We need a six-axis arc-welding robot for pipe cells: TIG with cold filler wire, sold complete with torch, wire feeder and wire spool, and bolted to the workshop floor. Customers weld pipe spools by hand today and can't find welders. We plan on 1,500 a year. It's a mid-priced machine: cost matters, but a robot that stands still costs the customer more.

It has to carry 6 kg at the tool flange, with the load's centre 100 mm beyond the flange, and reach 1,402 mm from the base axis to the wrist centre. Speeds are 210°/s for base, shoulder and elbow, then 420, 420 and 620°/s for the wrist. I want ±150° at the base, 180° in all at the elbow, ±120° of wrist bend, and ±0.1 mm repeatability. Our controller gives 200 V three-phase for up to 2.9 kW of motors. Nothing may drop when power fails. The foot must stay within 700 mm square, and the robot's base must stand 250 to 320 mm above the floor to suit the pipe rollers. Keep the total under 300 kg. Site hoists lift 200 kg.

The tool face is ISO 9409-1-40-4-M6. The torch has a 22 mm barrel, a 28 mm hose bundle and a separate wire guide with an 8 mm shank. Wire comes on 12.5 kg spools, 280 mm across and 103 wide, with a 50.5 mm bore. Expect spatter, grinding dust and people leaning on things. Welding voltage must not get into the arm. Wear parts and crash parts should be replaceable on site. You choose the processes and suppliers.

**Design reasoning**

**What the numbers ask of each joint**

The worst static case is the lower arm level and the forearm tipped about 30° down, which swings the wire feed above the elbow forward. I estimate 13 kg for the lower arm, 13 for the elbow, 10 for the wire feed on it, 9 for the forearm and 2 for the wrist, plus the 6 kg load. About the shoulder that is (13×0.29 + 13×0.67 + 10×0.70 + 9×1.0 + 2×1.25 + 6×1.40) × 9.81 = 386 N m. About the elbow it is 122 N m. The bend axis sees (6×0.2 + 2×0.05) × 9.81 = 12.8 N m. For structure I take the payload at 3 g, 180 N, and 340 N on the spool spindle: a full spool with a hand leaning on it.

**Where the heavy things ride**

A 13 kg spool on the elbow would add 13×0.6×9.81 = 77 N m at the shoulder, more than the drive has to spare. So the spool hangs on the turret, and only the feeder rides on the elbow, from where it pushes the wire a short way to the torch.

The elbow motor could sit at the shoulder and work through a parallel bar. That would take some 40 N m off the shoulder, but such a linkage has dead points 180° apart and can't use the whole span. The elbow gets its own drive and 200° of travel. The links are 160 mm forward, 580 up, and 650 by 125 to the wrist: 160 + 580 + 662 = 1,402 mm.

**A wrist that stays short**

A last-axis motor in the wrist head is simplest, but it is 78 mm long. It would put the load 0.28 m from the bend axis: 6×0.28×9.81 = 16.5 N m against 14 rated. So both 100 W motors lie in the forearm. One belt drives the bend reducer. The other drives a cross shaft and mitre gears through a hollow trunnion. The flange then stands 100 mm from the bend axis. The price is that the last motor must also correct for bend motion.

**Drives against loads**

Rated torque is motor torque × ratio × 0.8 for cycloidal reducers, or 0.7 for strain-wave, rounded down and never above the reducer's own rating.

- Base: 800 W, 2.55 N m, 120:1, 244 N m. Its 730 N m peak on about 50 kg m² reaches full speed in 0.25 s.
- Shoulder: 1,300 W, 4.14 N m, 125:1, 410 N m against 386. A 1 kW motor gives 3.18 N m and would need 152:1, which is 5,320 rpm at full speed; these motors stop at 5,000.
- Elbow: 500 W, 125:1, 159 N m against 122.
- Roll and bend: 100 W each, 67:1 and 65:1, 14 N m against 12.8.
- Last axis: 100 W, 50:1, 11 N m.

The motors total 2,900 W. At full joint speed they turn at 4,205 to 5,167 rpm, within the 5,000 limit of the three large ones and the 6,000 of the small ones. Each has a spring-applied brake.

The cycloidal reducers carry the base, shoulder and elbow on their own main bearings. At the roll joint, a 90 × 115 ball bearing on the elbow's nose helps the reducer's crossed rollers carry the forearm.

**A hollow base, with the hoses outside**

A motor on the base axis would block the cables. It stands beside the axis instead and drives a 96-tooth gear on a hollow reducer, which leaves a 37 mm bore. The gears' 0.12 mm backlash becomes 0.12/60/32.54 × 1,402 = 0.09 mm at full reach, so the approach direction matters.

Through the base the wires rise free for 230 mm: 170°/0.23 m = 740° per metre. At the roll joint they have 304 mm, or 590° per metre, and pass through a 14 mm tube. The wires are fine-stranded and greased, and lie in loose jackets past shoulder and elbow. The 28 mm hose bundle can't pass that tube, so it runs outside on clips. It is easy to replace, but the cell must limit the wrist's turns to protect it.

**Castings and plate at 1,500 a year**

Base and turret are sand-cast, in grey and ductile iron. They sit low, where mass does no harm, and their cores form the cable ways. The turret's seats for the base and shoulder reducers and their motors are bored to H7, because they set the gear meshes.

Lower arm, elbow, roll drum, forearm and wrist body are gravity die-cast in A356, ordered heat-treated to T6. They get 1.5° draft on most walls and 3 mm of stock on most machined faces. The lower arm's open channel is closed by a deck, so that it resists twist when the base swings a level forearm. With 7.5 mm throughout, I estimate 53 MPa at the deck's window corners against about 62 for endless life. That is a factor of 1.17, too little for a casting whose fracture would drop elbow, forearm and load. So the deck is 7.5 mm thick in its middle but 12 at its windows' corners. It is loaded in its own plane, so the corners see 53×7.5/12 = 33 MPa, or 40 if the stiffer corners draw a fifth more load. I allow 62/1.5 = 41. This is still to be tested. Grooves in the deck keep it 0.5 mm clear of the harness jackets. They leave only 5 and 7.5 mm beside the windows, and the stress there must be worked out before release. The added 0.14 kg costs the shoulder 0.14×0.29×9.81 = 0.4 N m of the 24 it has to spare.

The turret and forearm covers are pressure die-cast. Flat covers are laser-cut sheet. Shafts and flanges are turned from C45, and the base gears are hobbed 42CrMo4 with induction-hardened teeth.

**Standing on the floor, and craned in two lifts**

A tall base in one piece would add some 95 kg to the arm and make one lift of about 240 kg. A separate welded pedestal lets the arm be craned alone: it weighs about 144 kg, and its three slings carry roughly 0.4, 0.3 and 0.8 kN. The pedestal is 15 + 246.5 + 24.5 = 286 mm high on a 600 mm square sole. A peak shoulder torque with the arm upright gives 1,030 N m + 1.1 kN × 0.716 m = 1.8 kN m at the floor.

**Ends of travel**

At the base a block meets a sleeved steel pin at 170.7°. In an overrun the pin bends, at about 15 kN. It stands in a carrier that slides out sideways with the arm in place. Urethane buffers and a pad end the shoulder and elbow travel.

**Keeping welding voltage out**

Phenolic laminate separates the feeder, the hose clips and the torch from the arm. A chafed hose could put the arc's ignition pulses on a clip, and some 10 kV jump about 10 mm between points. A steel post on a laminate pad would leave 4 mm to the earthed screw beside its foot and 0.5 mm under its own screw, and a clip on the feeder plate would leave nothing. So the post itself is turned from laminate, with 89 mm between the screws in its two ends. The other clip sits on a lobe of the feeder's laminate pad, 20 mm from the nearest earthed metal. Its screw ends 10 mm above the earthed feeder plate, with 5 mm of solid laminate under its hole. The torch hangs on a bought shock sensor with a 24 V contact.

**Bought parts, assembly and service**

Motors, reducers, bearings, seals, belts, mitre gears, connectors, feeder, reel, sensor and torch are bought. The arm is built on an open stand, where a hand reaches under the base: reducer and turret first, then outward joint by joint, then harness and covers. It is craned onto the pedestal last, and the welding equipment follows. Belts are tensioned by sliding their motors. The encoder board has two battery sockets, so a new pack goes in before the old one comes out.

**Check against the brief**

- Reach 1,402 mm: met.
- Payload 6 kg at 100 mm: not shown yet. On estimated masses the shoulder has 6% in hand and the bend axis 9%, so parts and hoses must be weighed before release. A 3 g stop would put 38 N m on the bend axis. Its reducer bears 39 at peak, but its drive gives only 34, so stops with the full load are limited to 2.6 g.
- Speeds: within the motors' rpm limits. Lifting the stretched arm at full speed takes 386 × 3.67/0.8 = 1.8 kW from the 1.3 kW shoulder motor, so it can only be brief; how long must be worked out from the motor's torque curve, then tested.
- Motors up to 2.9 kW: met, with nothing to spare.
- Base ±150°: met, ±170°. Elbow 180°: met with 200°, or 190° when the shoulder is more than 65° back, where the controller must keep the forearm off the spool holder. Bend ±120°: met by the joint, ±140°. All three are still to be tested with the hoses on.
- Repeatability ±0.1 mm: to be tested. There are no encoders on the outputs, and 1 arc minute of lost motion, usual in a cycloidal reducer, is 0.4 mm at full reach. So each point must be approached from the same side.
- Holding without power: six brakes; to be tested. The shoulder's must hold 386/125 = 3.1 N m, which its supplier has yet to confirm.
- Foot 600 mm, base height 286 mm: met. The junction box overhangs the foot, out to 370 mm from the base axis, and the plugs at the back out to 415. Both reach beyond the 350 mm of a 700 mm square, so the buyer must still say whether the square binds only the foot.
- Total under 300 kg: met at an estimated 269. Hoist 200 kg: met, about 144.
- Tool face, torch and spool fits: met. The flange has four M6 on a 40 mm circle, the clamps take 22, 28 and 8 mm, and the spool's 50.5 mm bore goes on a 50 mm hub in a 336 mm cover.
- Insulation: not met yet under the feeder's foot, and to be tested, with the welding source's own ignition voltage and with grinding dust on the laminate. Both hose clips stand at least 20 mm from earthed metal, against the 10 mm or so that 10 kV can jump in air. Under the screw of the clip on the feeder's pad, 5 mm of solid laminate must hold that voltage. The feeder's foot lies only 4.5 mm above the earthed screws in its pad, a gap that 10 kV can jump. Those screws must be sunk deeper and capped with laminate, and the test must also put the pulses on the filler wire.
- Spatter, dust and people leaning on it: to be tested. The exposed shoulder and elbow motors have sealed plugs. The spool holder's stress under its 340 N is still to be calculated.
- Site service: belts, battery and stop pin are reachable; to be tried.
- Harness life in torsion: to be tested.
- Cost: not costed, and no suppliers are chosen; both wait for quotes.

The flat strain-wave units' case sizes must be confirmed with the supplier before the wrist is released.

design.py (build123d, millimetres) builds the pieces and their assembly, and ends with product, the parts list, where each made piece names the folder of its shop programs. Part 1 of 5:

FILE: design.py
"""Six-axis arc-welding robot, 6 kg, 1402 mm reach, on its pedestal with TIG torch, wire feeder and spool."""

import math
from functools import cache
from typing import NamedTuple

from build123d import *

# Each link has its own frame: x forward, y to the robot's left, z up, with the lower arm upright and the forearm level.

X, Y, Z = Vector(1, 0, 0), Vector(0, 1, 0), Vector(0, 0, 1)
ORIGIN = (0, 0, 0)

# Metric screws: pitch, clearance hole, head, key, counterbore
METRIC = {3: (0.5, 3.4, 5.5, 2.5, 6.5), 4: (0.7, 4.5, 7, 3, 8), 5: (0.8, 5.5, 8.5, 4, 10), 6: (1, 6.6, 10, 5, 11),
          8: (1.25, 9, 13, 6, 15), 10: (1.5, 11, 16, 8, 18), 12: (1.75, 13.5, 18, 10, 20), 16: (2, 18, 24, 14, 34)}

WASHERS = {4: (4.3, 9, 0.8), 5: (5.3, 10, 1), 6: (6.4, 12, 1.6), 8: (8.4, 16, 1.6)}  # ISO 7089: bore, outside, thickness
KEYS = {8: (2, 0.8), 16: (5, 2), 22: (6, 2.5)}  # DIN 6885, by shaft: width, height above the shaft


class Bolts(NamedTuple):
    """Like screws: thread, length, clamped thickness, the way to the driver, the seats of the heads, whether these lie on washers, and a fine pitch."""
    size: int
    length: float
    grip: float
    way: Vector
    points: list
    washers: bool = False
    fine: float = 0

    def moved(self, place):
        return self._replace(way=aim(place, self.way), points=[spot(place, p) for p in self.points])

    def within(self, place):
        return self.moved(place.inverse())

    @property
    def pitch(self):
        return self.fine or METRIC[self.size][0]

    @property
    def thread_depth(self):
        return self.length - self.grip + 2 * self.pitch

    @property
    def counterbore(self):
        return WASHERS[self.size][1] + 1 if self.washers else METRIC[self.size][4]

    @property
    def seats(self):
        """The same pattern under the washers, if it has any."""
        t = WASHERS[self.size][2] if self.washers else 0
        return self._replace(grip=self.grip - t, points=[Vector(p) - self.way * t for p in self.points])

    @property
    def mouths(self):
        return [Vector(p) - self.way * self.grip for p in self.points]


class Bore(NamedTuple):
    """A stepped bore: the middle of its mouth, the way out, and (diameter, depth) of each step."""
    at: tuple
    way: Vector
    steps: list


class Notch(NamedTuple):
    """One of the two notches that take a 4 mm key when an axis is at its zero: its round end in a face, the way out of that face, the way it runs, its length and depth."""
    at: tuple
    way: Vector
    along: Vector
    length: float
    depth: float


class Slot(NamedTuple):
    """A short slot that a dowel fits across and not along: the plane of its mouth, its outline there, and its depth."""
    plane: Plane
    outline: list
    depth: float


class Servo(NamedTuple):
    """An AC servo motor with brake and encoder."""
    square: float
    length: float
    flange: float
    pilot: float
    circle: float
    shaft: float
    reach: float
    cap: float
    cap_length: float


class Cyclo(NamedTuple):
    """A cycloidal reducer, measured from its carrier's face."""
    carrier: float
    body: float
    flange: float
    flange_from: float
    flange_to: float
    length: float
    web: float
    bore: float
    stem: float


def spot(place, point):
    return (place * Pos(*point)).position


def aim(place, way):
    return spot(place, way) - place.position


def polar(radius, angle):
    return radius * math.cos(math.radians(angle)), radius * math.sin(math.radians(angle))


def top(z):
    return Plane.XY.offset(z)


def side(y):
    return Plane.XZ.offset(-y)


def front(x):
    return Plane.YZ.offset(x)


def axial(at, way):
    return Plane(Vector(at), z_dir=way)


def on(plane, points):
    return [plane.from_local_coords(tuple(p[:2])) for p in points]


def ring(plane, circle, count, start=0, centre=(0, 0), only=None):
    places = [polar(circle / 2, start + 360 * k / count) for k in only or range(count)]
    return on(plane, [(centre[0] + u, centre[1] + v) for u, v in places])


def box(u0, u1, v0, v1, radius=0):
    return [(u0, v0, radius), (u1, v0, radius), (u1, v1, radius), (u0, v1, radius)]


def dowels(size, way, mouths):
    """Dowels, twice as long as thick, that stand half out of the face that they are pressed into."""
    return Bolts(size, 2 * size, size, way, [Vector(p) + way * size for p in mouths])


def dowel_seats(pins, through=0):
    return [Bore(p, pins.way, [(pins.size, through or pins.grip + 0.5)]) for p in pins.mouths]


def dowel_holes(pins):
    """The reamed holes of the piece that goes over the dowels."""
    return [Bore(p, -pins.way, [(pins.size, pins.grip + 0.5)]) for p in pins.mouths]


def dowel_slot(pins, pivot):
    """The slot that goes over the last of the dowels. It points at the pilot or dowel that locates the piece, so it only clocks it."""
    mouth, r = pins.mouths[-1], (pins.size + DOWEL_PLAY) / 2
    return Slot(Plane(mouth, mouth - Vector(pivot), -pins.way), box(-r - DOWEL_FLOAT, r + DOWEL_FLOAT, -r, r, r), pins.grip + 0.5)


def wide_seat(pilot):
    """The milled bore for a bought unit's pilot of over 100 mm, where no gear's mesh depends on it."""
    return pilot - FIT + WIDE_FIT


# ---------------------------------------------------------------- axes and pose
SHOULDER_X, SHOULDER_Z, ARM_LENGTH, ROLL_Z, FOREARM_LENGTH, FLANGE_X = 160, 430, 580, 125, 650, 100
POSE = {"J1": 30, "J2": -13, "J3": 37, "J4": -36, "J5": 36, "J6": 53}
# The buffers of J2 and J3 touch 2 degrees past each end of the travel
# With the spool holder fitted, the controller keeps J3 under 70 while J2 is behind -65
TRAVEL = {"J1": (-170, 170), "J2": (-90, 155), "J3": (-120, 80), "J4": (-180, 180), "J5": (-140, 140), "J6": (-360, 360)}
SHOULDER, ELBOW_AXIS, ROLL_AXIS = (SHOULDER_X, SHOULDER_Z), (0, ARM_LENGTH), (0, ROLL_Z)

DRAFT, STOCK, LEAD_IN, FIT = 1.5, 3, 0.5, 0.04  # casting draft, machining stock, chamfer at bores, play of a pilot
TIGHT, SLIDING, WIDE_FIT = 0.02, 0.01, 0.12  # interference of a ring pressed in or on aluminium, play of a bearing's free ring, play in a milled seat over 100 mm
DOWEL_PLAY, DOWEL_FLOAT = 0.02, 0.5  # a dowel's play across its slot, and its room each way along it
EDGE_BREAK = 0.5  # chamfer on the cut edges that a hand meets, where the piece is too big to be tumbled
ZERO_KEY = 4  # width of the zero notches
COVER_T, PLATE_T, LEAD_HOLE_D = 2, 3, 24
THIN_CORD, THIN_GLAND, PILOT_H = 2, (1.5, 2.7), 3  # O-rings under the motors' pilots and on the sleeve, with the depth and width of their room
PILOT_DEPTH = PILOT_H + THIN_GLAND[0]
BEARING_6800, BEARING_6901, BEARING_6907 = (10, 19, 5), (12, 24, 6), (35, 55, 10)  # bore, outside, width
BEARING_6809, BEARING_6818 = (45, 58, 7), (90, 115, 13)
BEARING_FLOAT, END_PLAY = 0.5, 0.2  # axial room of the sliding ring where a reducer locates the link, and end play of the cross shaft
CROSS_SEAT_R, ROLL_SEAT_R = (BEARING_6800[1] + SLIDING) / 2, (BEARING_6818[1] - TIGHT) / 2

# ---------------------------------------------------------------- pedestal and junction box
SOLE_W, SOLE_T, COLUMN_W, COLUMN_T, COLUMN_H, TABLE_W, TABLE_T = 600, 15, 370, 10, 246.5, 420, 24.5
STAND = SOLE_T + COLUMN_H + TABLE_T
SOLE_HOLE, TABLE_HOLE = 300, 200
ANCHORS = Bolts(16, SOLE_T, SOLE_T, Z, on(top(SOLE_T - STAND), box(-262, 262, -262, 262)))  # drawn only down to the floor
BOX_PLATE_T, BOX_PLATE = 6, box(-265, -55, -118, 80, 5)
JBOX_W, JBOX_H, JBOX_D, JBOX_LID_D, JBOX_T = 210, 200, 130, 24, 1.5
JBOX_AT = Location(Plane((-160, TABLE_W / 2 + BOX_PLATE_T, -18), X, Y))
LIP, LID_PLAY = box(-103, 103, JBOX_D - 10, JBOX_D + 8, 2), 1  # strips in the box that carry the lid
JBOX_LID_AT = JBOX_AT * Pos(0, 0, JBOX_D + JBOX_LID_D) * Rot(180, 0, 0)
JBOX_SCREWS = Bolts(5, 8, JBOX_T + 1, Z, on(top(JBOX_T + 1), box(-80, 80, -75, 75)), washers=True)
STRIP_AT, STRIP_HALF, STRIP_PITCH, STRIP_ENTRY = Pos(-10, -10, JBOX_T), 11, 10, 11  # terminal strip
STRIP_SCREWS = Bolts(4, 10, 4 + JBOX_T, Z, on(top(4), [(0, -28), (0, 28)]))
GLAND_D, GLAND_HOLE, FEED_CABLE_D = 12, 12.2, 5.2
GLANDS_AT = [Location(axial((x, JBOX_H / 2, 30), Y)) for x in (-75, 55)]
LATCH_SPAN, LATCH_PILOT, JBOX_GAP = 18, 2.2, 0.4
LATCHES_AT = [Rot(0, 0, a) * Location(Plane((JBOX_W / 2, 0, JBOX_D), Z, X)) for a in (0, 180)]

# ---------------------------------------------------------------- base
DRUM_R, BASE_H, DRUM_WALL, DECK_UNDER, DECK_TOP, J1_SEAT = 152.5, 147, 9.5, 34, 51, 48
FOOT_H, FOOT_HOLE, FOOT_TIP, WASHER_T = 25, 148, 183, 3
FOOT = [(125, 60), (FOOT_TIP, 116, 12), (FOOT_TIP, 162, 30), (162, FOOT_TIP, 30), (116, FOOT_TIP, 12), (60, 125)]
FOOT_BOLTS = Bolts(16, 45, FOOT_H - 1 + WASHER_T, Z, on(top(FOOT_H - 1 + WASHER_T), box(-FOOT_HOLE, FOOT_HOLE, -FOOT_HOLE, FOOT_HOLE)))
NOTCH_W, NOTCH_H, NOTCH_Y, DOWEL_D, DOWEL_SUNK = 12, 14, 132, 10, 20
BASE_DOWELS = [(FOOT_TIP - (NOTCH_W - DOWEL_D) / 2, s * NOTCH_Y, 0) for s in (1, -1)]
REAR_X, REAR_HALF, REAR_H, LID_Z, SHELF_Z, SHELF_T = -305, 87, 130, 160, 118, 8
LID, BATTERY_BAY, BAY_FLOOR = box(-280, -186, -78, 78, 6), box(-271, -195, -69, 69, 15), box(-269, -197, -67, 67, 13)
LID_SCREWS = Bolts(4, 10, COVER_T, Z, on(top(LID_Z + COVER_T), box(-273.5, -192.5, -71.5, 71.5)))
PANEL, PANEL_T, PANEL_WINDOW = box(-76, 76, 6, 122, 4), 5, box(-58, 58, 13, 108, 8)
PANEL_SCREWS = Bolts(4, 12, PANEL_T, -X, on(front(REAR_X - PANEL_T), [(y, z) for y in (-67, 67) for z in (20, 60, 100)]))
SOCKETS_AT = [Location(Plane((REAR_X - PANEL_T, -10, z), Y, -X)) for z in (37, 85)]
HOOD, HOOD_FROM, HOOD_TO, HOOD_GLAND = box(-36.5, 36.5, -21.5, 21.5, 5), 28, 80, 105  # size 10B plug, top entry
PEG_X, PEG_TOP = 37.3, 31  # the hood's pegs, and the locking lever that hooks over them
LEVER = [(35, 12), (42, 14, 2), (46, 42, 2), (40, 42, 2), (PEG_X - 0.6, PEG_TOP), (PEG_X + 0.1, PEG_TOP), (PEG_X + 0.1, 26), (35, 24)]
INSERT, INSERT_L = box(-32, 32, -16.5, 16.5, 3), 15
FEED_SOCKET = Bolts(12, 12, 0, -X, [(REAR_X - PANEL_T, 48, 61)], fine=1)  # M12 panel socket
SOCKET_SCREWS = Bolts(4, 8, 4, -X, [spot(s, p) for s in SOCKETS_AT for p in on(top(4), box(-41.5, 41.5, -16, 16))])  # size 10B bulkhead housing
BAY_HOLE = Bore((-212, 0, SHELF_Z), Z, [(LEAD_HOLE_D, 10)])
# In an overrun the sleeve is crushed and the soft pin bends in the notch of its carrier, at about 15 kN over 22 mm
# The carrier's two screws stand outside the turret's skirt: it slides 100 to the left, is lifted out over the junction box, and the pin is driven out of it from below
STOP_X, STOP_PIN_D, STOP_PIN_L, STOP_PIN_SUNK, STOP_SLEEVE = -168, 20, 70, 33, (19.5, 26, 37)
STOP_PIN = Bore((STOP_X, 0, 108), Z, [(STOP_PIN_D, STOP_PIN_SUNK)])
STOP_W, STOP_FLOOR, STOP_EAR, STOP_TOP, STOP_HEEL, STOP_HALF, STOP_PLAY = 28, 72, 127, 133, -48, 83, 0.5
# The carrier seats on the slot's floor alone. Its ear is relieved, and the gap is gauged and filled with a DIN 988 shim of 0.1 to 0.3, in steps of 0.05
STOP_SHIM = (10, 16, 0.2)
STOP_BLANK = [(STOP_HEEL, STOP_FLOOR, 2), (STOP_HALF, STOP_FLOOR, 2), (STOP_HALF, STOP_TOP, 2), (-STOP_HALF, STOP_TOP, 2),
              (-STOP_HALF, STOP_EAR + STOP_SHIM[2]), (STOP_HEEL, STOP_EAR + STOP_SHIM[2], 7)]
STOP_NOTCH = box(-28, 28, STOP_PIN.at[2], STOP_TOP + 8, 6.5)
KNOCK_OUT = Bore((STOP_X, 0, STOP_PIN.at[2] - STOP_PIN_SUNK), Z, [(12, STOP_PIN.at[2] - STOP_PIN_SUNK - STOP_FLOOR)])
STOP_SLOT, STOP_EAR_SEAT = (box(STOP_X - STOP_W / 2 - STOP_PLAY, STOP_X + STOP_W / 2 + STOP_PLAY, *ends, 10.5) for ends in ((STOP_HEEL - 14, 100), (-100, STOP_HEEL + 8)))
STOP_EAR_SCREW, STOP_TAIL_SCREW = (Bolts(10, length, STOP_TOP - seat, Z, [(-170, y, STOP_TOP)]) for length, seat, y in ((25, STOP_EAR, -72), (80, STOP_FLOOR, 72)))
STOP_BOSS = [(-80, 64), (56, 64, 6), (58, 40, 6), (80, 40), (80, 120), (-80, 120)]
RIM_R, RIM_FROM = 151.5, 131  # the drum is milled where the stop block sweeps past it
EARTH_STUD = Bolts(6, 20, 1, X, [(REAR_X + 1, 48, 28)])  # takes the site's bonding strap outside
WEEP_HOLE = Bore((-24, DRUM_R + 3, DECK_TOP + 4.5), Y, [(8, 26)])  # drains the drum
BASE_ZERO = Notch((0, 141, BASE_H), Z, Y, 14, 3)
BOARD_W, BOARD_H, BOARD_T, SPACER_H = 56, 40, 1.6, 5
BOARD_AT = Pos(-233, 40, SHELF_Z + SPACER_H)
BOARD_SCREWS = Bolts(3, 12, BOARD_T + SPACER_H, Z, on(top(BOARD_T), box(-23, 23, -15, 15)))
BATTERY_SIZE, BATTERY_AT = (35, 52, 18), Pos(-235, -40, SHELF_Z)
STRAP_T, STRAP_W, BATTERY_SEAT, BATTERY_SUNK = 1, 16, box(-22, 22, -26.2, 26.2, 5.5), 2
STRAP_SIZE, STRAP_HALF = (BATTERY_SIZE[0] / 2 + 0.2, BATTERY_SIZE[2] - BATTERY_SUNK), 31
STRAP_SCREWS = Bolts(3, 8, STRAP_T, Z, on(top(STRAP_T), [(-26, 0), (26, 0)]))

# ---------------------------------------------------------------- J1 drive
J1_MOTOR = Servo(86, 128, 10, 80, 100, 16, 28, 60, 28)
J1_REDUCER = Cyclo(150, 182, 222, 24, 48, 64, 40, 66, 66)
J1_REDUCER_AT = Pos(0, 0, J1_SEAT)
SLEEVE_D, SLEEVE_BORE, SLEEVE_TOP, SLEEVE_FLANGE, SLEEVE_RING_Z = 45, 37, 153, 4, 42
CARRIER_RINGS = (72, 130)  # face seals, inside and outside the carrier's screws
J1_MAIN_SEAL, SEAL_RING_D, SEAL_RING_BORE, SEAL_RING_TOP = (J1_REDUCER.body, 200, 8), 214, 194, 61
MAIN_SEAL_BORE = Bore((0, 0, SEAL_RING_TOP), Z, [J1_MAIN_SEAL[1:]])
J1_SEAT_BORE = Bore((0, 0, DECK_TOP), Z, [(wide_seat(J1_REDUCER.carrier), DECK_TOP - J1_SEAT), (SLEEVE_D, 18)])
# Fresh grease goes in over the gears, and drives the old down through the reducer and out of the base's side
J1_OUTLET = Bolts(8, 10, -1.5, Y, [(0, DRUM_R + 2, 42.5)])
OUTLET_DUCTS = [Bore(J1_OUTLET.mouths[0], Y, [(6.8, 73)]), Bore((0, 85, DECK_TOP), Z, [(6, 9)])]
DECK_FACE = 36
DECK_FACING = Bore((0, 0, DECK_UNDER), -Z, [(132, DECK_FACE - DECK_UNDER), (SLEEVE_D, 6)])
J1_CARRIER_SCREWS = Bolts(10, 30, J1_SEAT - DECK_FACE, -Z, ring(top(DECK_FACE), 110, 9))
HUB_Z = J1_SEAT + J1_REDUCER.flange_to
J1_CASE_SCREWS = Bolts(10, 40, 24, -Z, ring(top(HUB_Z - 24), 202, 12))
J1_CARRIER_DOWEL, J1_CASE_DOWEL = dowels(8, -Z, ring(top(J1_SEAT), 110, 1, 20)), dowels(8, Z, ring(top(HUB_Z), 202, 1, 15))
J1_CARRIER_SLOT, J1_CASE_SLOT = dowel_slot(J1_CARRIER_DOWEL, (0, 0, J1_SEAT)), dowel_slot(J1_CASE_DOWEL, (0, 0, HUB_Z))
SLEEVE_SCREWS = Bolts(4, 10, SLEEVE_FLANGE, -Z, ring(top(DECK_FACE - SLEEVE_FLANGE), 62, 3))
# Each gear's teeth are thinned by BACKLASH: the centres may close by 0.16, of which the four pilots take 0.07 and the seats' places 0.05
MODULE, PINION_TEETH, WHEEL_TEETH, BACKLASH, WHEEL_Z, WHEEL_T, PINION_T = 1.25, 26, 96, 0.06, 120, 12, 14
J1_MOTOR_ANGLE, J1_MOTOR_Z, GEAR_CENTRES = 135, 148, MODULE * (PINION_TEETH + WHEEL_TEETH) / 2
J1_MOTOR_AT = Rot(0, 0, J1_MOTOR_ANGLE) * Pos(GEAR_CENTRES, 0, J1_MOTOR_Z) * Rot(0, 180, 90)
WHEEL_AT = Rot(0, 0, J1_MOTOR_ANGLE) * Pos(0, 0, WHEEL_Z)
WHEEL_BORE = 60
WHEEL_SCREWS = Bolts(4, 12, 7, Z, ring(top(7), 74, 6))
SHAFT_SHOULDER, KEY_PLAY = 5, 0.3
PINION_END = J1_MOTOR.reach + 0.5
PINION_SCREW = Bolts(5, 12, 2, Z, [(0, 0, PINION_END + 1.5)])
J1_MOTOR_SCREWS = Bolts(6, 16, J1_MOTOR.flange, -Z, ring(top(-J1_MOTOR.flange), J1_MOTOR.circle, 4, 45)).moved(J1_MOTOR_AT)

# ---------------------------------------------------------------- turret
SKIRT_R, SKIRT_Z, SKIRT_TOP, TUB_R, TUB_TOP, TUB_WALL, TUB_FLOOR, TUB_ROOF = 175, 150, 176, 160, 280, 8, 150, 273
BOSS_R, BOSS_RIGHT, BOSS_LEFT, BOSS_FACING, SKIRT_FACE = 92, -60, 15, box(48, 268, 363, 527, 11), 138
# Column sections: y, foot, neck (x, z), nose (x, z, radius)
COLUMN_ROWS = [(BOSS_RIGHT, 156, (166, 304), (SHOULDER_X + BOSS_R, 391, 84)), (0, 165, (177, 284), (SHOULDER_X + BOSS_R, 360, 22))]
# Sections of the gusset under the J2 motor, and of its hollow: y, foot, nose, top
GUSSET_ROWS = [(6, 157, 244, 360), (40, 150, 212, 330), (80, 133, 168, 305), (112, 108, 124, 290), (134, 80, 85, 279)]
GUSSET_HOLLOW = [(-10, 146, 196, 326), (26, 144, 190, 324), (60, 131, 162, 304), (98, 108, 118, 286)]
RIB, RIB_RIGHT, RIB_LEFT = [(-14, 284, 5), (80, 284, 5), (80, 392, 5)], -58, -45
SIDE_Y = -182
SIDE_BOX = [(-75, 177, 6), (80, 177, 10), (141, 224, 14), (141, 270, 14), (82, 298, 10), (-75, 298, 6)]
SIDE_SCREWS = Bolts(5, 10, COVER_T, -Y, on(side(SIDE_Y - COVER_T), [(-65, 287), (-15, 288), (-61, 263), (-65, 189), (127, 227)]))
STOP_LUG, STOP_LUG_R, STOP_LUG_Y = (133, 250), 24, -132
LUG_FLAT, LUG_FLAT_L, LUG_FLAT_ANGLE = box(18, 40, -24, 24, 4), 44, 23  # where the front buffer lands
BRASS_PLUG = (16, 267)
# The seats of both motors and both reducers set the input gears' mesh, and are H7
HUB_BORE = Bore((0, 0, HUB_Z), -Z, [(J1_REDUCER.body, 18), (176, 39)])
J1_SEAL_BORE = Bore((0, 0, HUB_Z + HUB_BORE.steps[1][1]), -Z, [(60, 7), (48, 16)])
J1_MOTOR_BORE = Bore(J1_MOTOR_AT.position, Z, [(J1_MOTOR.pilot, PILOT_DEPTH), (42, 36)])
J1_MOTOR_SEAT = box(-44.5, 44.5, -44.5, 44.5, 14)
SHOULDER_BORE = Bore((SHOULDER_X, BOSS_RIGHT, SHOULDER_Z), -Y, [(168, 22), (160, 36), (140, 46), (110, 49), (40, 79)])
HATCH_X, HATCH_Y, HATCH_LAND, HATCH_T, DOME_R, DOME_H, DOME_OFF = 32, -28, 9, 4, 58, 12, 66
HATCH_FACING = box(-170, HATCH_X + 1, HATCH_Y - 1, 170, 11)
HATCH_SCREWS = Bolts(5, 12, HATCH_T, Z, on(top(TUB_TOP + HATCH_T), [polar(149, a) for a in (84, 114, 156, 184)]))
LEAD_SHELF, LEAD_SHELF_Z = box(68, 100, 88, 140, 11), 284  # the J2 lead's grommet sits in a solid shelf, which drains to the left
J2_LEAD_HOLE = Bore((84, 104, LEAD_SHELF_Z), Z, [(LEAD_HOLE_D, LEAD_SHELF_Z - TUB_ROOF)])
# The stop block's foot lies in a pocket of the skirt, which takes the blow; its dog meets the pin's sleeve at 170.7 degrees
STOP_BLOCK = [(154, -36, 5.5), (167, -36, 5.5), (171, -18), (171, 18), (167, 36, 5.5), (154, 36, 5.5)]
STOP_SEAT, STOP_FOOT, STOP_DOG, STOP_DOG_HALF = SKIRT_Z + 8, SKIRT_Z - 4, SKIRT_Z - 15, 14
STOP_SCREWS = Bolts(6, 16, 5.5, -Z, on(top(STOP_SEAT - 5.5), [(161.5, -25), (161.5, 25)]))
# The arm is craned by three M12 eyebolts, whose holes are then blanked: two on the tub, and one on the shoulder's crown, above the centre of mass
# Its transport pose is J2 15, J3 80 and the other axes 0: it then hangs level on slings of 1180, 1190 and 930 mm, which carry 0.4, 0.3 and 0.8 kN
LIFTING_BOLTS, LIFTING_FACE = Bolts(12, 20, 0, Z, [(-45, -155, 297), (47, 139, TUB_TOP + 1)]), 25
TUB_SCREW = Bolts(5, 8, 0, Y, [(20, TUB_R + 2, 200)])
BOSS_PAD = box(135, 185, 505, 531, 3)
TURRET_ZEROS = [Notch((0, 154, SKIRT_Z), -Z, Y, 24, 3), Notch((SHOULDER_X + 89, BOSS_RIGHT, SHOULDER_Z), -Y, X, 6, 6)]
DRAINS = Bolts(6, 0, 11, -Z, on(top(SKIRT_Z), [polar(142, a) for a in (98, 171)]))  # drain the tub, and hold the turret for milling
J1_NIPPLE = Bolts(6, 6, 0, Z, [(-78, 2, TUB_FLOOR)])
J1_VENT = Bolts(6, 6, 0, Z, [(-2, 78, TUB_FLOOR)])
J2_VENT = Bolts(6, 6, 0, Z, [(SHOULDER_X, -19, BOSS_PAD[2][1] - 2)])
CROWN_EYE, CROWN_FACE = Bolts(12, 20, 0, Z, [(SHOULDER_X, -2, J2_VENT.points[0][2])]), 32  # seats a DIN 580 collar
J1_PORT_WALL, J2_VENT_WALL, PORT_FACE = TUB_FLOOR - J1_SEAL_BORE.at[2], 30, 12

# ---------------------------------------------------------------- J2 and J3 drives
J2_MOTOR = Servo(130, 160, 12, 110, 145, 22, 40, 82, 38)
J3_MOTOR = Servo(80, 121, 8, 70, 90, 16, 35, 58, 26)
J2_REDUCER = Cyclo(110, 135, 164, 29, 51, 65, 56, 36, 18)
J3_REDUCER = Cyclo(92, 110, 133, 32, 47, 61, 52, 28, 14)
J2_SEAT, J3_SEAT, J3_MOTOR_Y, J2_INPUT_END, J3_INPUT_END = -11, -39, -15, 88, 80
J2_MOTOR_BORE = Bore((SHOULDER_X, BOSS_LEFT, SHOULDER_Z), Y, [(J2_MOTOR.pilot, PILOT_DEPTH)])
J2_MOTOR_AT = Location(side(BOSS_LEFT)) * Pos(*SHOULDER) * Rot(0, 0, -90)
J3_MOTOR_AT = Location(side(J3_MOTOR_Y)) * Rot(0, 0, 90)
J2_CARRIER_AT, J2_CASE_AT = Location(side(J2_SEAT)) * Pos(*SHOULDER), Location(side(J2_SEAT))
J3_CARRIER_AT, J3_CASE_AT = Location(side(J3_SEAT)), Location(side(J3_SEAT)) * Pos(*ELBOW_AXIS)
J2_CARRIER_SCREWS = Bolts(10, 30, 11, Y, ring(side(J2_SEAT + 11), 80, 6, 0, SHOULDER))
J3_CARRIER_SCREWS = Bolts(8, 25, 11, Y, ring(side(J3_SEAT + 11), 48, 9))
J2_CARRIER_DOWEL, J3_CARRIER_DOWEL = dowels(8, Y, ring(side(J2_SEAT), 80, 1, 30, SHOULDER)), dowels(8, Y, ring(side(J3_SEAT), 76, 1))
J2_CARRIER_SLOT, J3_CARRIER_SLOT = dowel_slot(J2_CARRIER_DOWEL, J2_CARRIER_AT.position), dowel_slot(J3_CARRIER_DOWEL, J3_CARRIER_AT.position)
J2_MOTOR_SCREWS = Bolts(8, 25, J2_MOTOR.flange, -Z, ring(top(-J2_MOTOR.flange), J2_MOTOR.circle, 4, 45)).moved(J2_MOTOR_AT)
J3_MOTOR_SCREWS = Bolts(6, 20, J3_MOTOR.flange, -Z, ring(top(-J3_MOTOR.flange), J3_MOTOR.circle, 4, 45)).moved(J3_MOTOR_AT)
J2_INPUT_SCREW = Bolts(5, 60, J2_INPUT_END - J2_MOTOR.reach, Z, [(0, 0, J2_INPUT_END)])
J3_INPUT_SCREW = Bolts(5, 55, J3_INPUT_END - J3_MOTOR.reach, Z, [(0, 0, J3_INPUT_END)])

# ---------------------------------------------------------------- lower arm
ARM_FACE, LOWER_DISC_R, LOWER_DISC_Y, UPPER_DISC_R, UPPER_DISC_Y = -182, 90, (-62, -101), 72, (-86, -110)
# Channel sections: z, back, front, the front wall's inside; then y of the back wall's edge, the front wall's edge, the floor and the inner face
BEAM_ROWS = [(-45, -40, 36, 8, -96, -98, -84, -74), (-20, -62, 51, 12, -99, -104, -84, -74), (8, -78, 54, 15, -117, -113, -88, -74), (35, -85, 53, 18, -152, -123, -94, -74),
             (65, -86, 50, 21, -172, -144, -101, -74), (95, -86, 47, 24, -181, -169, -104, -77), (125, -86, 44, 27, -185, -184, -106, -86), (160, -86, 42, 29, -185, -185, -111, -99),
             (210, -86, 42, 30, -185, -185, -116, -108), (400, -88, 40, 29, -185, -185, -116, -108), (452, -89, 40, 29, -185, -184, -114, -102), (490, -89, 42, 29, -183, -163, -112, -94),
             (520, -84, 45, 30, -163, -138, -108, -90), (550, -77, 48, 31, -127, -118, -102, -90), (580, -69, 48, 32, -113, -109, -98, -90), (605, -56, 44, 30, -107, -106, -97, -90)]
BACK_WALL, DISC_PARTINGS = 9, (-86, -101)
CHANNEL_DRAINS = Bolts(6, 0, 42, Y, on(side(-76), [(-5, 105), (-38, 158), (-19, 419), (-55, 480)]))  # drain the beam, and hold the arm for milling
# The deck closes the beam to a box under its cover, and at the top runs out into the rib of the cover's rear screw
DECK_X, DECK_Z, ARM_DECK_T = (-83, 34), (133, 451), 12
ARM_DECK = [*box(*DECK_X, *DECK_Z)[:3], (-20, DECK_Z[1], 40), (DECK_X[0], 467)]
DECK_MIDDLE = [(ARM_DECK_T + 1, 205), (7.5, 216), (7.5, 346), (ARM_DECK_T + 1, 357)]  # thickness and z: the deck is thinner between its windows' rims
DECK_GROOVES = [(5, 130, 160), (7.5, 425, 470)]  # over each harness jacket: the thickness left, and the groove's ends in z
# Its windows lie over the two harness clamps and the earth screw beside the upper one, and are well rounded toward the closed beam
DECK_WINDOWS = [[(-39, outer, 8), (39, outer, 8), (39, inner, r), (-39, inner, r)] for outer, inner, r in ((-15, 22, 14), (15, -44, 30))]
ARM_BOSS, ARM_BOSS_Y = box(-28, 20, 405, 445, 6), -92
ARM_COVER = [(-81, 109, 6), (-40, 117), (2, 129, 20), (29, 126, 6), (28, 452, 6), (-10, 457, 30), (-60, 468, 20), (-83, 475, 6)]
ARM_COVER_SCREWS = Bolts(5, 12, COVER_T, -Y, on(side(ARM_FACE - COVER_T), [(20, 142), (-72, 119), (-74, 291), (20, 291), (-75, 464), (18, 443)]))
J2_CASE_SCREWS = Bolts(6, 45, 30, -Y, ring(side(LOWER_DISC_Y[0] - 30), 152, 34, 32, only=(-18, -16, -14, -12, -10, -8, -6, -4, -3, -2, -1, 0, 6, 8, 10)))
J3_FLANGE_T = J3_REDUCER.flange_to - J3_REDUCER.flange_from
J3_CASE_SCREWS = Bolts(5, 25, J3_FLANGE_T, Y, ring(side(UPPER_DISC_Y[0] + J3_FLANGE_T), 123, 16, 11.25, ELBOW_AXIS))  # their heads lie inside the elbow's boss
J2_CASE_DOWEL = dowels(6, -Y, ring(side(LOWER_DISC_Y[0]), 152, 34, 32, only=(3,)))
J3_CASE_DOWEL = dowels(6, -Y, ring(side(UPPER_DISC_Y[0]), 123, 1, 90, ELBOW_AXIS))
ARM_ZEROS = [Notch((89, LOWER_DISC_Y[0], 0), Y, X, 6, 6), Notch((70, UPPER_DISC_Y[0], ARM_LENGTH), Y, X, 6, 6)]
LOWER_DISC_BORE = Bore((0, LOWER_DISC_Y[0], 0), Y, [(wide_seat(J2_REDUCER.body), 20)])
UPPER_DISC_BORE = Bore((0, UPPER_DISC_Y[0], ARM_LENGTH), Y, [(wide_seat(J3_REDUCER.body), 15)])
ARM_SLOTS = [dowel_slot(J2_CASE_DOWEL, LOWER_DISC_BORE.at), dowel_slot(J3_CASE_DOWEL, UPPER_DISC_BORE.at)]
ARM_NIPPLES = Bolts(6, 6, 0, -Y, [(-2, -104, -42), (-6, -109, ARM_LENGTH + 20)])
BUFFER_D, BUFFER_H, BUFFER_SEAT, NIPPLE_WALL = 30, 24, 6, 22
FRONT_BUFFER_SCREWS = Bolts(6, 16, BUFFER_SEAT, X, [(58, -109, 152), (63, -110, 463)])
REAR_BUFFER_SCREW = Bolts(6, 16, BUFFER_SEAT, -X, [(-107, -109, 152)])
# The pad that ends J3's backward travel lies on the back wall, where floor and cover boss stiffen it; its screws stand below the elbow's reach
STOP_PAD, STOP_PAD_T, STOP_PAD_FOOT, STOP_PAD_FOOT_T = box(-20, 20, 16, 64, 5), 8.5, box(-21, 21, -9, 65, 6), 4
STOP_PAD_AT = Pos(-88, -136, 430) * Rot(0, 0, DRAFT) * Location(Plane(ORIGIN, -Y, -X))
STOP_PAD_SCREWS = Bolts(5, 12, STOP_PAD_FOOT_T + 1, Z, on(top(STOP_PAD_FOOT_T + 1), [(-10, 0), (10, 0)]), washers=True)
CONDUIT_D, UPPER_CONDUIT_D, CONDUIT_OFF = 39, 34, 25
HOLDER_HALF, HOLDER_T, HOLDER_BORE, HOLDER_HOLES = 34, 18, 14, (22, 29)
ARM_HOLDERS_AT = [Pos(-27, ARM_FACE, 166), Pos(-31, ARM_FACE, 418)]
# In the lower arm the harness is laid into two bridges on cast ledges, and a cap is screwed on each through its window before the cover goes on
BRIDGE_HALF, BRIDGE_T, CAP_HALF = 35, 16, 29
BRIDGE_FOOT = CONDUIT_OFF + BRIDGE_T
BRIDGE_LEDGES, BRIDGE_SEAT = [(-20, -81), (20, 33)], box(-38, 38, -14, 14, 6.5)  # each ledge from beside the harness to its wall's x
BRIDGE_SCREWS = Bolts(4, 20, 11, -Y, [(s * 28, BRIDGE_FOOT - 11, 0) for s in (-1, 1)])
CAP_SCREWS = BRIDGE_SCREWS._replace(points=[(s * 12.5, CONDUIT_OFF - BRIDGE_SCREWS.grip, 0) for s in (-1, 1)])
TURRET_HOLDER_AT = Pos(98, SIDE_Y, 263) * Rot(0, 25, 0)

# ---------------------------------------------------------------- elbow
ELBOW_Y, ELBOW_TOP, ELBOW_WALL, ELBOW_ROOF, ELBOW_BOSS_R, ELBOW_BOSS_Y, ELBOW_BACK = -165, 201, 7, 8, 74, -84, -3
ELBOW_BOX = [(-55, 202.5, 13), (-55, 150, 12), (80, 67, 24), (168, 67, 14), (168, 202.5, 13)]
ELBOW_CHIN = [(-48, -78), (0, -52)]  # y, z of the bevel under the J3 motor
ELBOW_WEB = [(-ELBOW_BOSS_R, -ELBOW_BOSS_R, ELBOW_BOSS_R), (ELBOW_BOSS_R, -ELBOW_BOSS_R, ELBOW_BOSS_R), (ELBOW_BOSS_R, 36, 30), (150, 74), (60, 150), (-42, 150), (-ELBOW_BOSS_R, 20, 80)]
ELBOW_COVER = [(-51, 198, 9), (-51, 151, 8), (81, 70, 20), (165, 70, 11), (165, 198, 9)]
ELBOW_COVER_SCREWS = Bolts(5, 12, COVER_T, -Y, on(side(ELBOW_Y - COVER_T), [(156, 183), (156, 81), (-35, 185), (-35, 152)]))
ELBOW_HOLDER_AT = Pos(51, ELBOW_Y, 108) * Rot(0, 28, 0)
ELBOW_BORE = Bore((0, ELBOW_BOSS_Y, 0), -Y, [(137, 20), (130, 32), (116, 42), (J3_REDUCER.carrier, 45), (30, 73)])
J3_MOTOR_BORE = Bore((0, J3_MOTOR_Y, 0), Y, [(J3_MOTOR.pilot, PILOT_DEPTH)])
J3_MOTOR_SEAT = box(-43, 43, -43, 43, 12)
GAUGE_PAD, GAUGE_PAD_Y, GAUGE_FACE = box(70, 78, -9, 28, 2), -77, 77  # takes the dial gauge with which J3 is calibrated; it runs on to the die's parting
GAUGE_HOLES, GAUGE_WALL = Bolts(5, 8, 0, X, on(front(GAUGE_FACE), [(-68, 5), (-68, 21)])), 13
J3_VENT, J3_VENT_WALL = Bolts(6, 6, 0, X, [(GAUGE_FACE - 1, -47, 0)]), 19
BARREL_R, BARREL_BACK, NOSE_D, NOSE_X = 68, 66, BEARING_6818[0] - 2 * SLIDING, 190
NOSE_FROM = NOSE_X - BEARING_6818[2] - BEARING_FLOAT
NOSE_BORE = Bore((NOSE_X, 0, ROLL_Z), X, [(BEARING_6809[1] + SLIDING, 29)])
LAMP = Bolts(16, 12, 0, Z, [(142, -127, ELBOW_TOP)], fine=1)
J3_LEAD_HOLE = Bore((-24, 4, 170), Y, [(LEAD_HOLE_D, 8)])
ZERO_PAD, ZERO_PAD_Y = box(160, 174, 112, 138, 2), -92
ELBOW_ZEROS = [Notch((68, ELBOW_BOSS_Y, 0), -Y, X, 9, 4), Notch((ZERO_PAD[1][0], -66, ROLL_Z), X, -Y, 28, 4)]

# ---------------------------------------------------------------- belts and wrist motors
WRIST_MOTOR = Servo(60, 78, 7, 50, 70, 8, 9.2, 46, 20)
BELT_PITCH, BELT_W, BELT_BACK, PITCH_LINE, GROOVE_W, GROOVE_DEPTH = 3, 6, 1.2, 0.38, 2, 1.2  # HTD 3M
PULLEY_L, PULLEY_RIM, PULLEY_FROM, BELT_FROM = 8.5, 1, 3.5, 4.75
# Each hub on an 8 mm shaft is keyed, and is clamped against the shaft's shoulder by a screw and washer in its end
SHOULDER_D, PULLEY_HUB, PULLEY_RECESS, END_WASHER, KEY_L = 12, 2, 2.5, (3.2, 11, 1), 6
PULLEY_SCREW = Bolts(3, 8, END_WASHER[2], Z, [(0, 0, PULLEY_FROM + PULLEY_L - PULLEY_RECESS + END_WASHER[2])])
END_THREAD = PULLEY_SCREW._replace(grip=PULLEY_SCREW.points[0][2] - WRIST_MOTOR.reach)
SMALL_TEETH, BEND_TEETH, ROLL_MOTOR_TEETH, ROLL_TEETH = 20, 26, 33, 44
WRIST_MOTOR_SCREWS = Bolts(4, 8, PLATE_T, Z, ring(top(PLATE_T), WRIST_MOTOR.circle, 4, 45))
MOTOR_PLATE, MOTOR_HOLE, SLOT_PLAY = box(-47, 47, -30, 30, 4), WRIST_MOTOR.pilot + 0.4, 3
PLATE_SCREWS = Bolts(4, 10, PLATE_T + 0.8, Z, on(top(PLATE_T + 0.8), box(-39, 39, -20, 20)), washers=True)

# ---------------------------------------------------------------- J4 drive
LEDGE_TILT = 20  # so that the bracket's slots move the belt's centres by 2.3 either way
J4_MOTOR_AT = Location(front(124)) * Pos(-82.3, 136) * Rot(0, 0, LEDGE_TILT)
# Ledge and bracket are measured from the motor's flange
LEDGE_X, LEDGE, LEDGE_FACING = -50, box(-11, 35, 16, 42), box(-14, 38, 8, 35.5, 6.5)
BRACKET_PLATE, BRACKET_FOOT, BRACKET_TOE, BRACKET_PLAY = [(-39, -14), (-31, -31), (31, -31), (31, 31), (-31, 38)], (-14, 38), 33, 10
BRACKET_SCREWS = Bolts(5, 12, PLATE_T + 1, -X, on(front(LEDGE_X - PLATE_T - 1), [(-3, 24), (27, 24)]), washers=True)
J4_REDUCER_AT = Location(front(NOSE_X)) * Pos(*ROLL_AXIS)
J4_FLANGE_D, J4_FLANGE_T, J4_OUTPUT_D, J4_LENGTH, J4_SHAFT_D, J4_SHAFT_BORE, J4_SHAFT_OUT = 88, 17, 70, 36, 30, 21, 14
J4_CASE_SCREWS = Bolts(3, 25, J4_FLANGE_T, Z, ring(top(J4_FLANGE_T), 80, 12, 15))
# The roll pulley is bolted to the end of the reducer's hollow input, and runs in a bearing of its own in the elbow's nose
ROLL_PULLEY_L, ROLL_PULLEY_BORE, ROLL_HUB_D, ROLL_SOCKET, ROLL_JOURNAL, ROLL_RECESS = 51, 20, 48, 3, 34, (32, 23)
ROLL_PULLEY_AT = J4_REDUCER_AT * Pos(0, 0, ROLL_SOCKET - J4_SHAFT_OUT - ROLL_PULLEY_L)
ROLL_PULLEY_SCREWS = Bolts(3, 30, ROLL_PULLEY_L - ROLL_SOCKET - ROLL_RECESS[1], -Z, ring(top(ROLL_RECESS[1]), 25.5, 6))

# ---------------------------------------------------------------- roll drum, measured from the elbow's nose
DRUM_AT = Location(front(NOSE_X - FOREARM_LENGTH))
ROLL_DRUM_D, ROLL_DRUM_FROM, ROLL_DRUM_TO, ROLL_WEB, ROLL_SPIGOT = 136, -15, 66, J4_LENGTH + 8, 106
J4_OUTPUT_SCREWS = Bolts(4, 16, ROLL_WEB - J4_LENGTH, Z, ring(top(ROLL_WEB), 56, 8))
# The J4 dowel is pressed into the bare drum, so that no pressing force passes the reducer's crossed rollers
J4_DOWEL, DRUM_ZERO = dowels(4, -Z, ring(top(J4_LENGTH), 56, 1, 22.5)), Notch((-66, 0, ROLL_DRUM_FROM), -Z, -X, 6, 6)
TUBE_D, TUBE_BORE, TUBE_FROM = 18, 14, -66
TUBE_SCREWS = Bolts(3, 8, 3, Z, ring(top(ROLL_WEB + 3), 32, 3))
PLUG_WALL = 13
DRUM_PLUGS = [Bolts(5, 8, 0, X, [(ROLL_DRUM_D / 2 - 1, 0, 20)]).moved(Rot(0, 0, a)) for a in (135, 315)]

# ---------------------------------------------------------------- forearm, measured from the wrist centre
ROOT_X, ROOT_T, FORE_HALF_W, FORE_HALF_H, FORE_WALL = NOSE_X + ROLL_DRUM_TO - FOREARM_LENGTH, 16, 50, 45, 6
# Neck sections: x, half width, half height, corner radius
NECK_ROWS = [(ROOT_X + 12, 55, 54, 50), (-369, 52, 48, 34), (-357, 52, 45.5, 15), (-345, FORE_HALF_W + STOCK, FORE_HALF_H, 4)]
FORK_BACK, FORK_HALF, HUB_HALF = -104, 42, 23
ROOT_SCREWS = Bolts(6, 20, 9, X, ring(front(ROOT_X + 9), 122, 8, 22.5))
ROOT_DOWEL = dowels(6, X, ring(front(ROOT_X), 122, 1))
ROOT_NOTCHES, ROOT_NOTCH_FLOOR = [box(ROOT_X + ROOT_SCREWS.grip, ROOT_X + 31, 14.5 * s, 32.5 * s, 3.2) for s in (1, -1)], 51  # open notches for the screws' heads, milled from the side
ROOT_BORE_D, ROOT_SPIGOT, FORE_FACING = 66, 3, box(-370, 48, -54, 54, 11)
FORE_COVER, FORE_COVER_H, FORE_COVER_WALL = [(-345, -45, 18), (45, -45, 45), (45, 45, 45), (-345, 45, 18)], 16, 2.5
FORE_COVERS_AT = [Location(Plane((0, s * FORE_HALF_W, 0), X, Y * s)) for s in (-1, 1)]
TUBE_COVER_SCREWS = Bolts(4, 16, 10, Z, on(top(10), [*box(-329, -222, -36, 36), (39, 0)]))
CHEEK_COVER_SCREWS = TUBE_COVER_SCREWS._replace(points=on(top(TUBE_COVER_SCREWS.grip), [(-74, -36), (-74, 36)]))
FORE_COVER_SCREWS = TUBE_COVER_SCREWS._replace(points=TUBE_COVER_SCREWS.points + CHEEK_COVER_SCREWS.points)
J5_MOTOR_AT = FORE_COVERS_AT[0] * Pos(-160.5, 0) * Rot(0, 0, 180)

J6_MOTOR_AT = FORE_COVERS_AT[1] * Pos(-252, 0) * Rot(0, 0, 180)
MOTOR_WINDOW = box(-33, 33, -31.5, 31.5, 5)

# ---------------------------------------------------------------- wrist
# Flat strain-wave unit, size 20: gear and crossed rollers lie in its full-width case, and only the output's seal in its nose
UNIT_D, UNIT_CASE_L, UNIT_NOSE_D, UNIT_NOSE_TO, UNIT_GEAR_D, UNIT_CIRCLE, UNIT_OUTPUT, UNIT_L = 70, 22, 55, 25, 51, 62, 40, 30
UNIT_WALL, UNIT_GEAR_TO = 2, 11
J5_REDUCER_AT, J6_REDUCER_AT = Location(Plane((0, -FORE_HALF_W, 0), X, Y)), Location(front(56))
J5_CASE_SCREWS = Bolts(3, 25, UNIT_CASE_L - UNIT_WALL, -Z, ring(top(UNIT_WALL), UNIT_CIRCLE, 8, 22.5))
J6_CASE_SCREWS = Bolts(3, 35, UNIT_L - 1, Z, ring(top(UNIT_L - 1), UNIT_CIRCLE, 8, 22.5))  # through end ring and case
OUTPUT_SCREWS = Bolts(4, 10, 3.5, Z, ring(top(UNIT_L + 3.5), 17, 6, 30))  # their heads leave 6.5 of the flange's recess free
BEND_SCREWS = Bolts(4, 10, 4.5, Z, ring(top(UNIT_L + 4.5), 26, 6))  # the output's outer circle
OUTPUT_DOWEL = dowels(4, -Z, ring(top(UNIT_L), 29, 1, 270))  # pressed into the bare wrist body
BEND_DOWEL = OUTPUT_DOWEL.moved(Pos(0, 0, 1))  # pressed deeper, so that it passes between the fork's cheeks
FLANGE_DOWEL = dowels(4, -Z, ring(top(UNIT_L), 32, 1, 90))  # pressed into the bare flange, outside its recess
RIGHT_CHEEK_BORE = Bore((0, -FORE_HALF_W, 0), -Y, [(UNIT_D, UNIT_CASE_L), (UNIT_NOSE_D + 0.4, 28)])
CHEEK_FLOOR = FORE_HALF_W - HUB_HALF - UNIT_CASE_L + 1  # with the fork's draft
LEFT_CHEEK_BORE = Bore((0, FORE_HALF_W, 0), Y, [(BEARING_6907[1] - TIGHT, 14), (52, 28)])
PULLER_W, PULLER_REACH, PULLER_DEPTH = 10, 29, 19  # two notches let a puller's claws behind the bend bearing
WRIST_R, WRIST_HALF, HEAD_R, HEAD_FROM, HEAD_TO, END_RING_R, END_RING_TO = 43, 22, 39, 46.5, 76, 41, 90
WRIST_FACING = box(-48, HEAD_FROM, -50, 50, 11)
WRIST_SEAT = Bore((0, -WRIST_HALF, 0), -Y, [(UNIT_OUTPUT, 2)])
GEAR_ROOM = Bore((0, WRIST_HALF, 0), Y, [(34, 37.5)])
HEAD_BORE = Bore((HEAD_TO, 0, 0), X, [(UNIT_D, 20), (26, 46), (BEARING_6901[1] + SLIDING, 55.5), (22, 66)])
GEAR_PLUGS, GEAR_PLUG_WALL = [Bolts(6, 6, -0.5, Z * s, [(0, 0, s * (WRIST_R - 0.5))]) for s in (1, -1)], 27  # inlet and outlet of the mitre gears' grease, both open while it is pumped
CROSS_SEAL, FLANGE_SEAL, FLANGE_SEAL_TO = (10, 17, 5), (45, 52, 4), 86.5
FOREARM_ZERO, WRIST_ZERO = Notch((0, -29, FORE_HALF_H), Z, Y, 9, 4), Notch((0, -WRIST_HALF, 42), -Y, Z, 5, 6)
RING_ZERO = Notch((0, -33, END_RING_TO), Z, -Y, 11, 2)
TRUNNION_AT, LINK_AT = Location(Plane(ORIGIN, X, Y)), Location(front(0))
TRUNNION_SCREWS = Bolts(3, 10, 4, Z, ring(top(WRIST_HALF + 4), 44, 4, 45))
MITRE_TEETH, MITRE_MODULE, MITRE_FACE, MITRE_BACK, SHIM_T = 20, 1, 4.5, 20, 1
MITRE_TOE, MITRE_BACKLASH = 7.4, 0.08
MITRE_SCREW = Bolts(3, 8, END_WASHER[2], -Z, [(0, 0, MITRE_TOE - END_WASHER[2])])
LINK_SCREW = MITRE_SCREW._replace(length=45)  # draws gear and link shaft onto the J6 reducer's input
CROSS_BEARINGS, BEARING_FROM = (MITRE_BACK + SHIM_T, FORE_HALF_W - 5), 36
# Tool flange to ISO 9409-1-40-4-M6
FLANGE_D, FLANGE_RECESS, FLANGE_CIRCLE, FLANGE_T = 50, 25, 40, 14
FLANGE_AT = Location(front(-FLANGE_T - UNIT_L))
FLANGE_ZERO = Notch((0, -FLANGE_D / 2, UNIT_L + FLANGE_T), Z, -Y, 4, 8)
TOOL_SCREWS = Bolts(6, 20, 13, X, ring(front(13), FLANGE_CIRCLE, 4, 45))
TOOL_PIN = (0, 0, FLANGE_CIRCLE / 2)

# ---------------------------------------------------------------- torch, measured from the tool flange
ADAPTER, ADAPTER_X = [(-28, -28, 28), (28, -28, 28), (28, 14, 40), (22, 72), (-22, 72), (-28, 14, 40)], (-3, 19)
SADDLE, SADDLE_Z = [(-3, -22, 3), (94, -22, 20), (94, 22, 20), (-3, 22, 3)], (72, 88)
SADDLE_SCREWS = Bolts(6, 20, 9, Z, on(top(SADDLE_Z[0] + 9), [(8, -12), (8, 12)]))
SENSOR_SCREWS = Bolts(6, 25, 16, -Z, on(top(SADDLE_Z[0]), [(32, 0), (56, 0)]))
SADDLE_DOWELS, SENSOR_DOWELS = dowels(4, Z, on(top(SADDLE_Z[0]), [(14, -18), (2, 18)])), dowels(4, -Z, on(top(SADDLE_Z[1]), [(44, -12), (44, 12)]))
SADDLE_HOLE, SADDLE_SLOT = dowel_holes(SADDLE_DOWELS)[0], dowel_slot(SADDLE_DOWELS, SADDLE_DOWELS.mouths[0])
SENSOR_HOLE, SENSOR_SLOT = dowel_holes(SENSOR_DOWELS)[0], dowel_slot(SENSOR_DOWELS, SENSOR_DOWELS.mouths[0])
SENSOR_AT, SENSOR_STUB = Location(front(0)) * Pos(0, 124), 16
STEM_D, STEM_FROM, STEM_TO, STEM_SOCKET, TORCH_ANGLE = 28, 95, 166, 26, 40
STEM_SCREWS = Bolts(5, 8, 1, Y, [(0, SENSOR_STUB / 2 + 7, z) for z in (102, 112)])
TORCH_MOUNT = SENSOR_AT * Pos(0, 0, STEM_TO) * Rot(TORCH_ANGLE, 0, 0)  # z runs down the torch, y from the stem toward it
INSULATOR, INSULATOR_T = box(-16, 16, -20, 52, 3), 18
INSULATOR_SCREWS = Bolts(5, 16, 9, Y, [(0, 9, z) for z in (-11, 1)], washers=True)
TORCH_D, TORCH_OFF, TORCH_TOP, ARC_AT = 22, 50, -22, 184
CLAMP, CLAMP_Z, SLIT = [(-16, INSULATOR_T, 2), (16, INSULATOR_T, 2), (16, 76, 5), (-16, 76, 5)], (22, 52), 2
CLAMP_SCREWS = Bolts(5, 20, 11, -Y, [(x, 7, 37) for x in (-8, 8)], washers=True)
STEM_DOWELS, CLAMP_DOWELS = dowels(4, Y, [(x, 0, -5) for x in (-9, 9)]), dowels(4, -Y, [(0, INSULATOR_T, z) for z in (27, 47)])
PINCH_SCREW = Bolts(5, 30, 16 + SLIT / 2, -X, [(-16, 67, 37)])
GUIDE_D, GUIDE_AT = 8, (26, 58)
GUIDE_CLAMP, GUIDE_CLAMP_Z = [(-18, 32, 10), (20, 32, 10), (36, 48, 6), (36, 68, 6), (-18, 68, 10)], (72, 84)
GUIDE_SCREWS = [Bolts(5, 8, 1, Y, [(0, TORCH_OFF + TORCH_D / 2 + 8, 78)]), Bolts(5, 8, 2, Y, [(GUIDE_AT[0], GUIDE_AT[1] + GUIDE_D / 2 + 8, 78)])]

# ---------------------------------------------------------------- wire feed
STAND_X, STAND_Y, FEEDER_TILT = (32, 112), (-130, -70), 10
FEEDER_AT = Pos(72, -100, 238) * Rot(0, -FEEDER_TILT, 0)
STAND_SCREWS = Bolts(8, 30, 17, Z, on(top(ELBOW_TOP + 17), box(43, 101, -117, -83)))
STAND_HOLE = Bore((STAND_X[1], -117, 229), X, [(22, 11)])
FEEDER_PLATE, FEEDER_PLATE_T = [(-275, 2, 8), (-70, 2, 20), (-44, -32, 8), (42, -32, 6), (42, 120, 8), (-235, 120, 8), (-275, 50, 8)], 6
FEEDER_PLATE_SCREWS = Bolts(8, 20, FEEDER_PLATE_T, Z, on(top(FEEDER_PLATE_T), [(-11, -11), (11, -11)]))
# The pad's lobe carries a hose clip 20 mm clear of the earthed plate; the clip's screw ends 10 mm above it, in laminate
PAD, PAD_TOP = [(-222, 2, 4), (-52, 2, 4), (-52, -32, 4), (-24, -32, 4), (-24, 2, 4), (32, 2, 4), (32, 118, 4), (-222, 118, 4)], 26
PAD_SCREWS = Bolts(5, 16, 10.5, Z, on(top(FEEDER_PLATE_T + 10.5), box(-160, -20, 20, 100)), washers=True)
FEEDER_SCREWS = Bolts(6, 16, 4, Z, on(top(PAD_TOP + 4), box(-198, 20, 25, 95)))
FEEDER_BODY, FEEDER_TOP, WIRE_LINE, FEEDER_PLUG = box(-186, 8, 8, 112, 6), 135, (48, 116), (-138, 160, 82)
FEEDER_OUTLET, FITTING_L = Bolts(10, 8, 0, X, [(12, *WIRE_LINE)], fine=1), 85
BUNDLE_D, CLIP_T, CLIP_REACH = 28, 2, 26
PLATE_CLIP_AT = FEEDER_AT * Pos(-40, -22, PAD_TOP) * Rot(0, 0, 10)
POST_PAD, POST_PAD_T, POST_D, POST_H = box(120, 166, -74, 0, 4), 14, 20, 112
POST_AT = Pos(143, -32, ELBOW_TOP + POST_PAD_T)
POST_PAD_SCREWS = Bolts(5, 16, 8, Z, on(top(ELBOW_TOP + 8), [(143, -64), (143, -10)]), washers=True)
POST_SCREW = Bolts(6, 20, 7.5, -Z, [(0, 0, -7.5)], washers=True)
POST_CLIP_AT = POST_AT * Pos(0, 0, POST_H) * Rot(0, 0, 30)
CLIP_SCREW = Bolts(6, 12, CLIP_T, Z, [(0, 0, CLIP_T)])
SPOOL_T, SPOOL_ARM_T, SPOOL_FLANGE, SPOOL_BEND = 8, 10, 48, 15
SPOOL_FOOT = [(69, 396, 5), (94, 396, 3), (94, 497, 10), (156, 497), (156, 572), (86, 572, 5), (69, 520, 20)]
SPOOL_FOOT_SCREWS = Bolts(8, 20, SPOOL_T + 1.6, Y, on(side(BOSS_LEFT + SPOOL_T + 1.6), [(82, 410), (82, 450), (126, 506)]), washers=True)
SPOOL_ARM = [(-60, 432, 30), (14, 432, 20), (70, 505, 20), (118, 505, 5), (118, 566, 5), (28, 607, 8), (-60, 520, 30)]
SPOOL_ARM_SCREWS = Bolts(8, 20, SPOOL_T + 1.6, -Y, on(side(BOSS_LEFT - 1.6), [(104, 524), (104, 554)]), washers=True)
SPINDLE_AT = Location(Plane((-22, BOSS_LEFT + SPOOL_T + SPOOL_ARM_T, 470), X, Y))
SPINDLE_D, SPINDLE_JOURNAL, SPINDLE_SHOULDER, SPINDLE_L = 35, 25, 143, 240
SPOOL_D, SPOOL_W, SPOOL_BORE, SPOOL_FROM, DRIVE_PIN = 280, 103, 50.5, 152, (44.5, 0, 0)  # bore and drive hole to ISO 544 S300
SPOOL_COVER_D, SPOOL_COVER_FROM, SPOOL_COVER_TO = 336, 146, 264
SPOOL_HUB_D, SPOOL_HUB_TO, HUB_SLEEVE_D, HUB_SLEEVE_TO = 50, 267, 32, SPINDLE_L + 0.5  # the screw clamps only the hub's steel sleeve
SPOUT, SPOUT_ANGLE, LINER_D = (160, -100, 40), 217, 12  # the wire leaves its cover on a tangent
SPINDLE_SCREW = Bolts(12, 25, SPOOL_ARM_T, -Z, [(0, 0, -SPOOL_ARM_T)])
SPOOL_SCREW = Bolts(12, 25, 3, Z, [(0, 0, HUB_SLEEVE_TO + 3)])

# Posts that the harness is tied to
BASE_TIE, BOX_FLOOR = Bolts(5, 7, 0, Z, [(-190, 14, 8)]), 8
TURRET_TIE = Bolts(5, 7, 0, -Z, [(-22, -35, TUB_ROOF)])
ELBOW_TIE = Bolts(5, 7, 0, -Y, [(34, ELBOW_BACK, 120)])
FOREARM_TIE = Bolts(5, 7, 0, -Y, [(-328, FORK_HALF, 9)])
J1_TIE = Bolts(5, 7, 0, -Z, [(-100, -46, TUB_ROOF)])
ROOF_TIE = Bolts(5, 7, 0, -Z, [(-12, -70, ELBOW_TOP - ELBOW_ROOF)])

# Earth screws, each over a ring terminal on a bare face; turret and elbow are earthed through their motors' flanges
BASE_EARTH = Bolts(5, 8, 1, Z, [(-258, 0, SHELF_Z + 1)])
ARM_EARTH, EARTH_FACE, EARTH_WALL = Bolts(5, 8, 1, -Y, [(-48, -116, 394)]), 24, 9
FOREARM_EARTH = Bolts(5, 8, 1, -Y, [(-306, FORK_HALF, -15)])
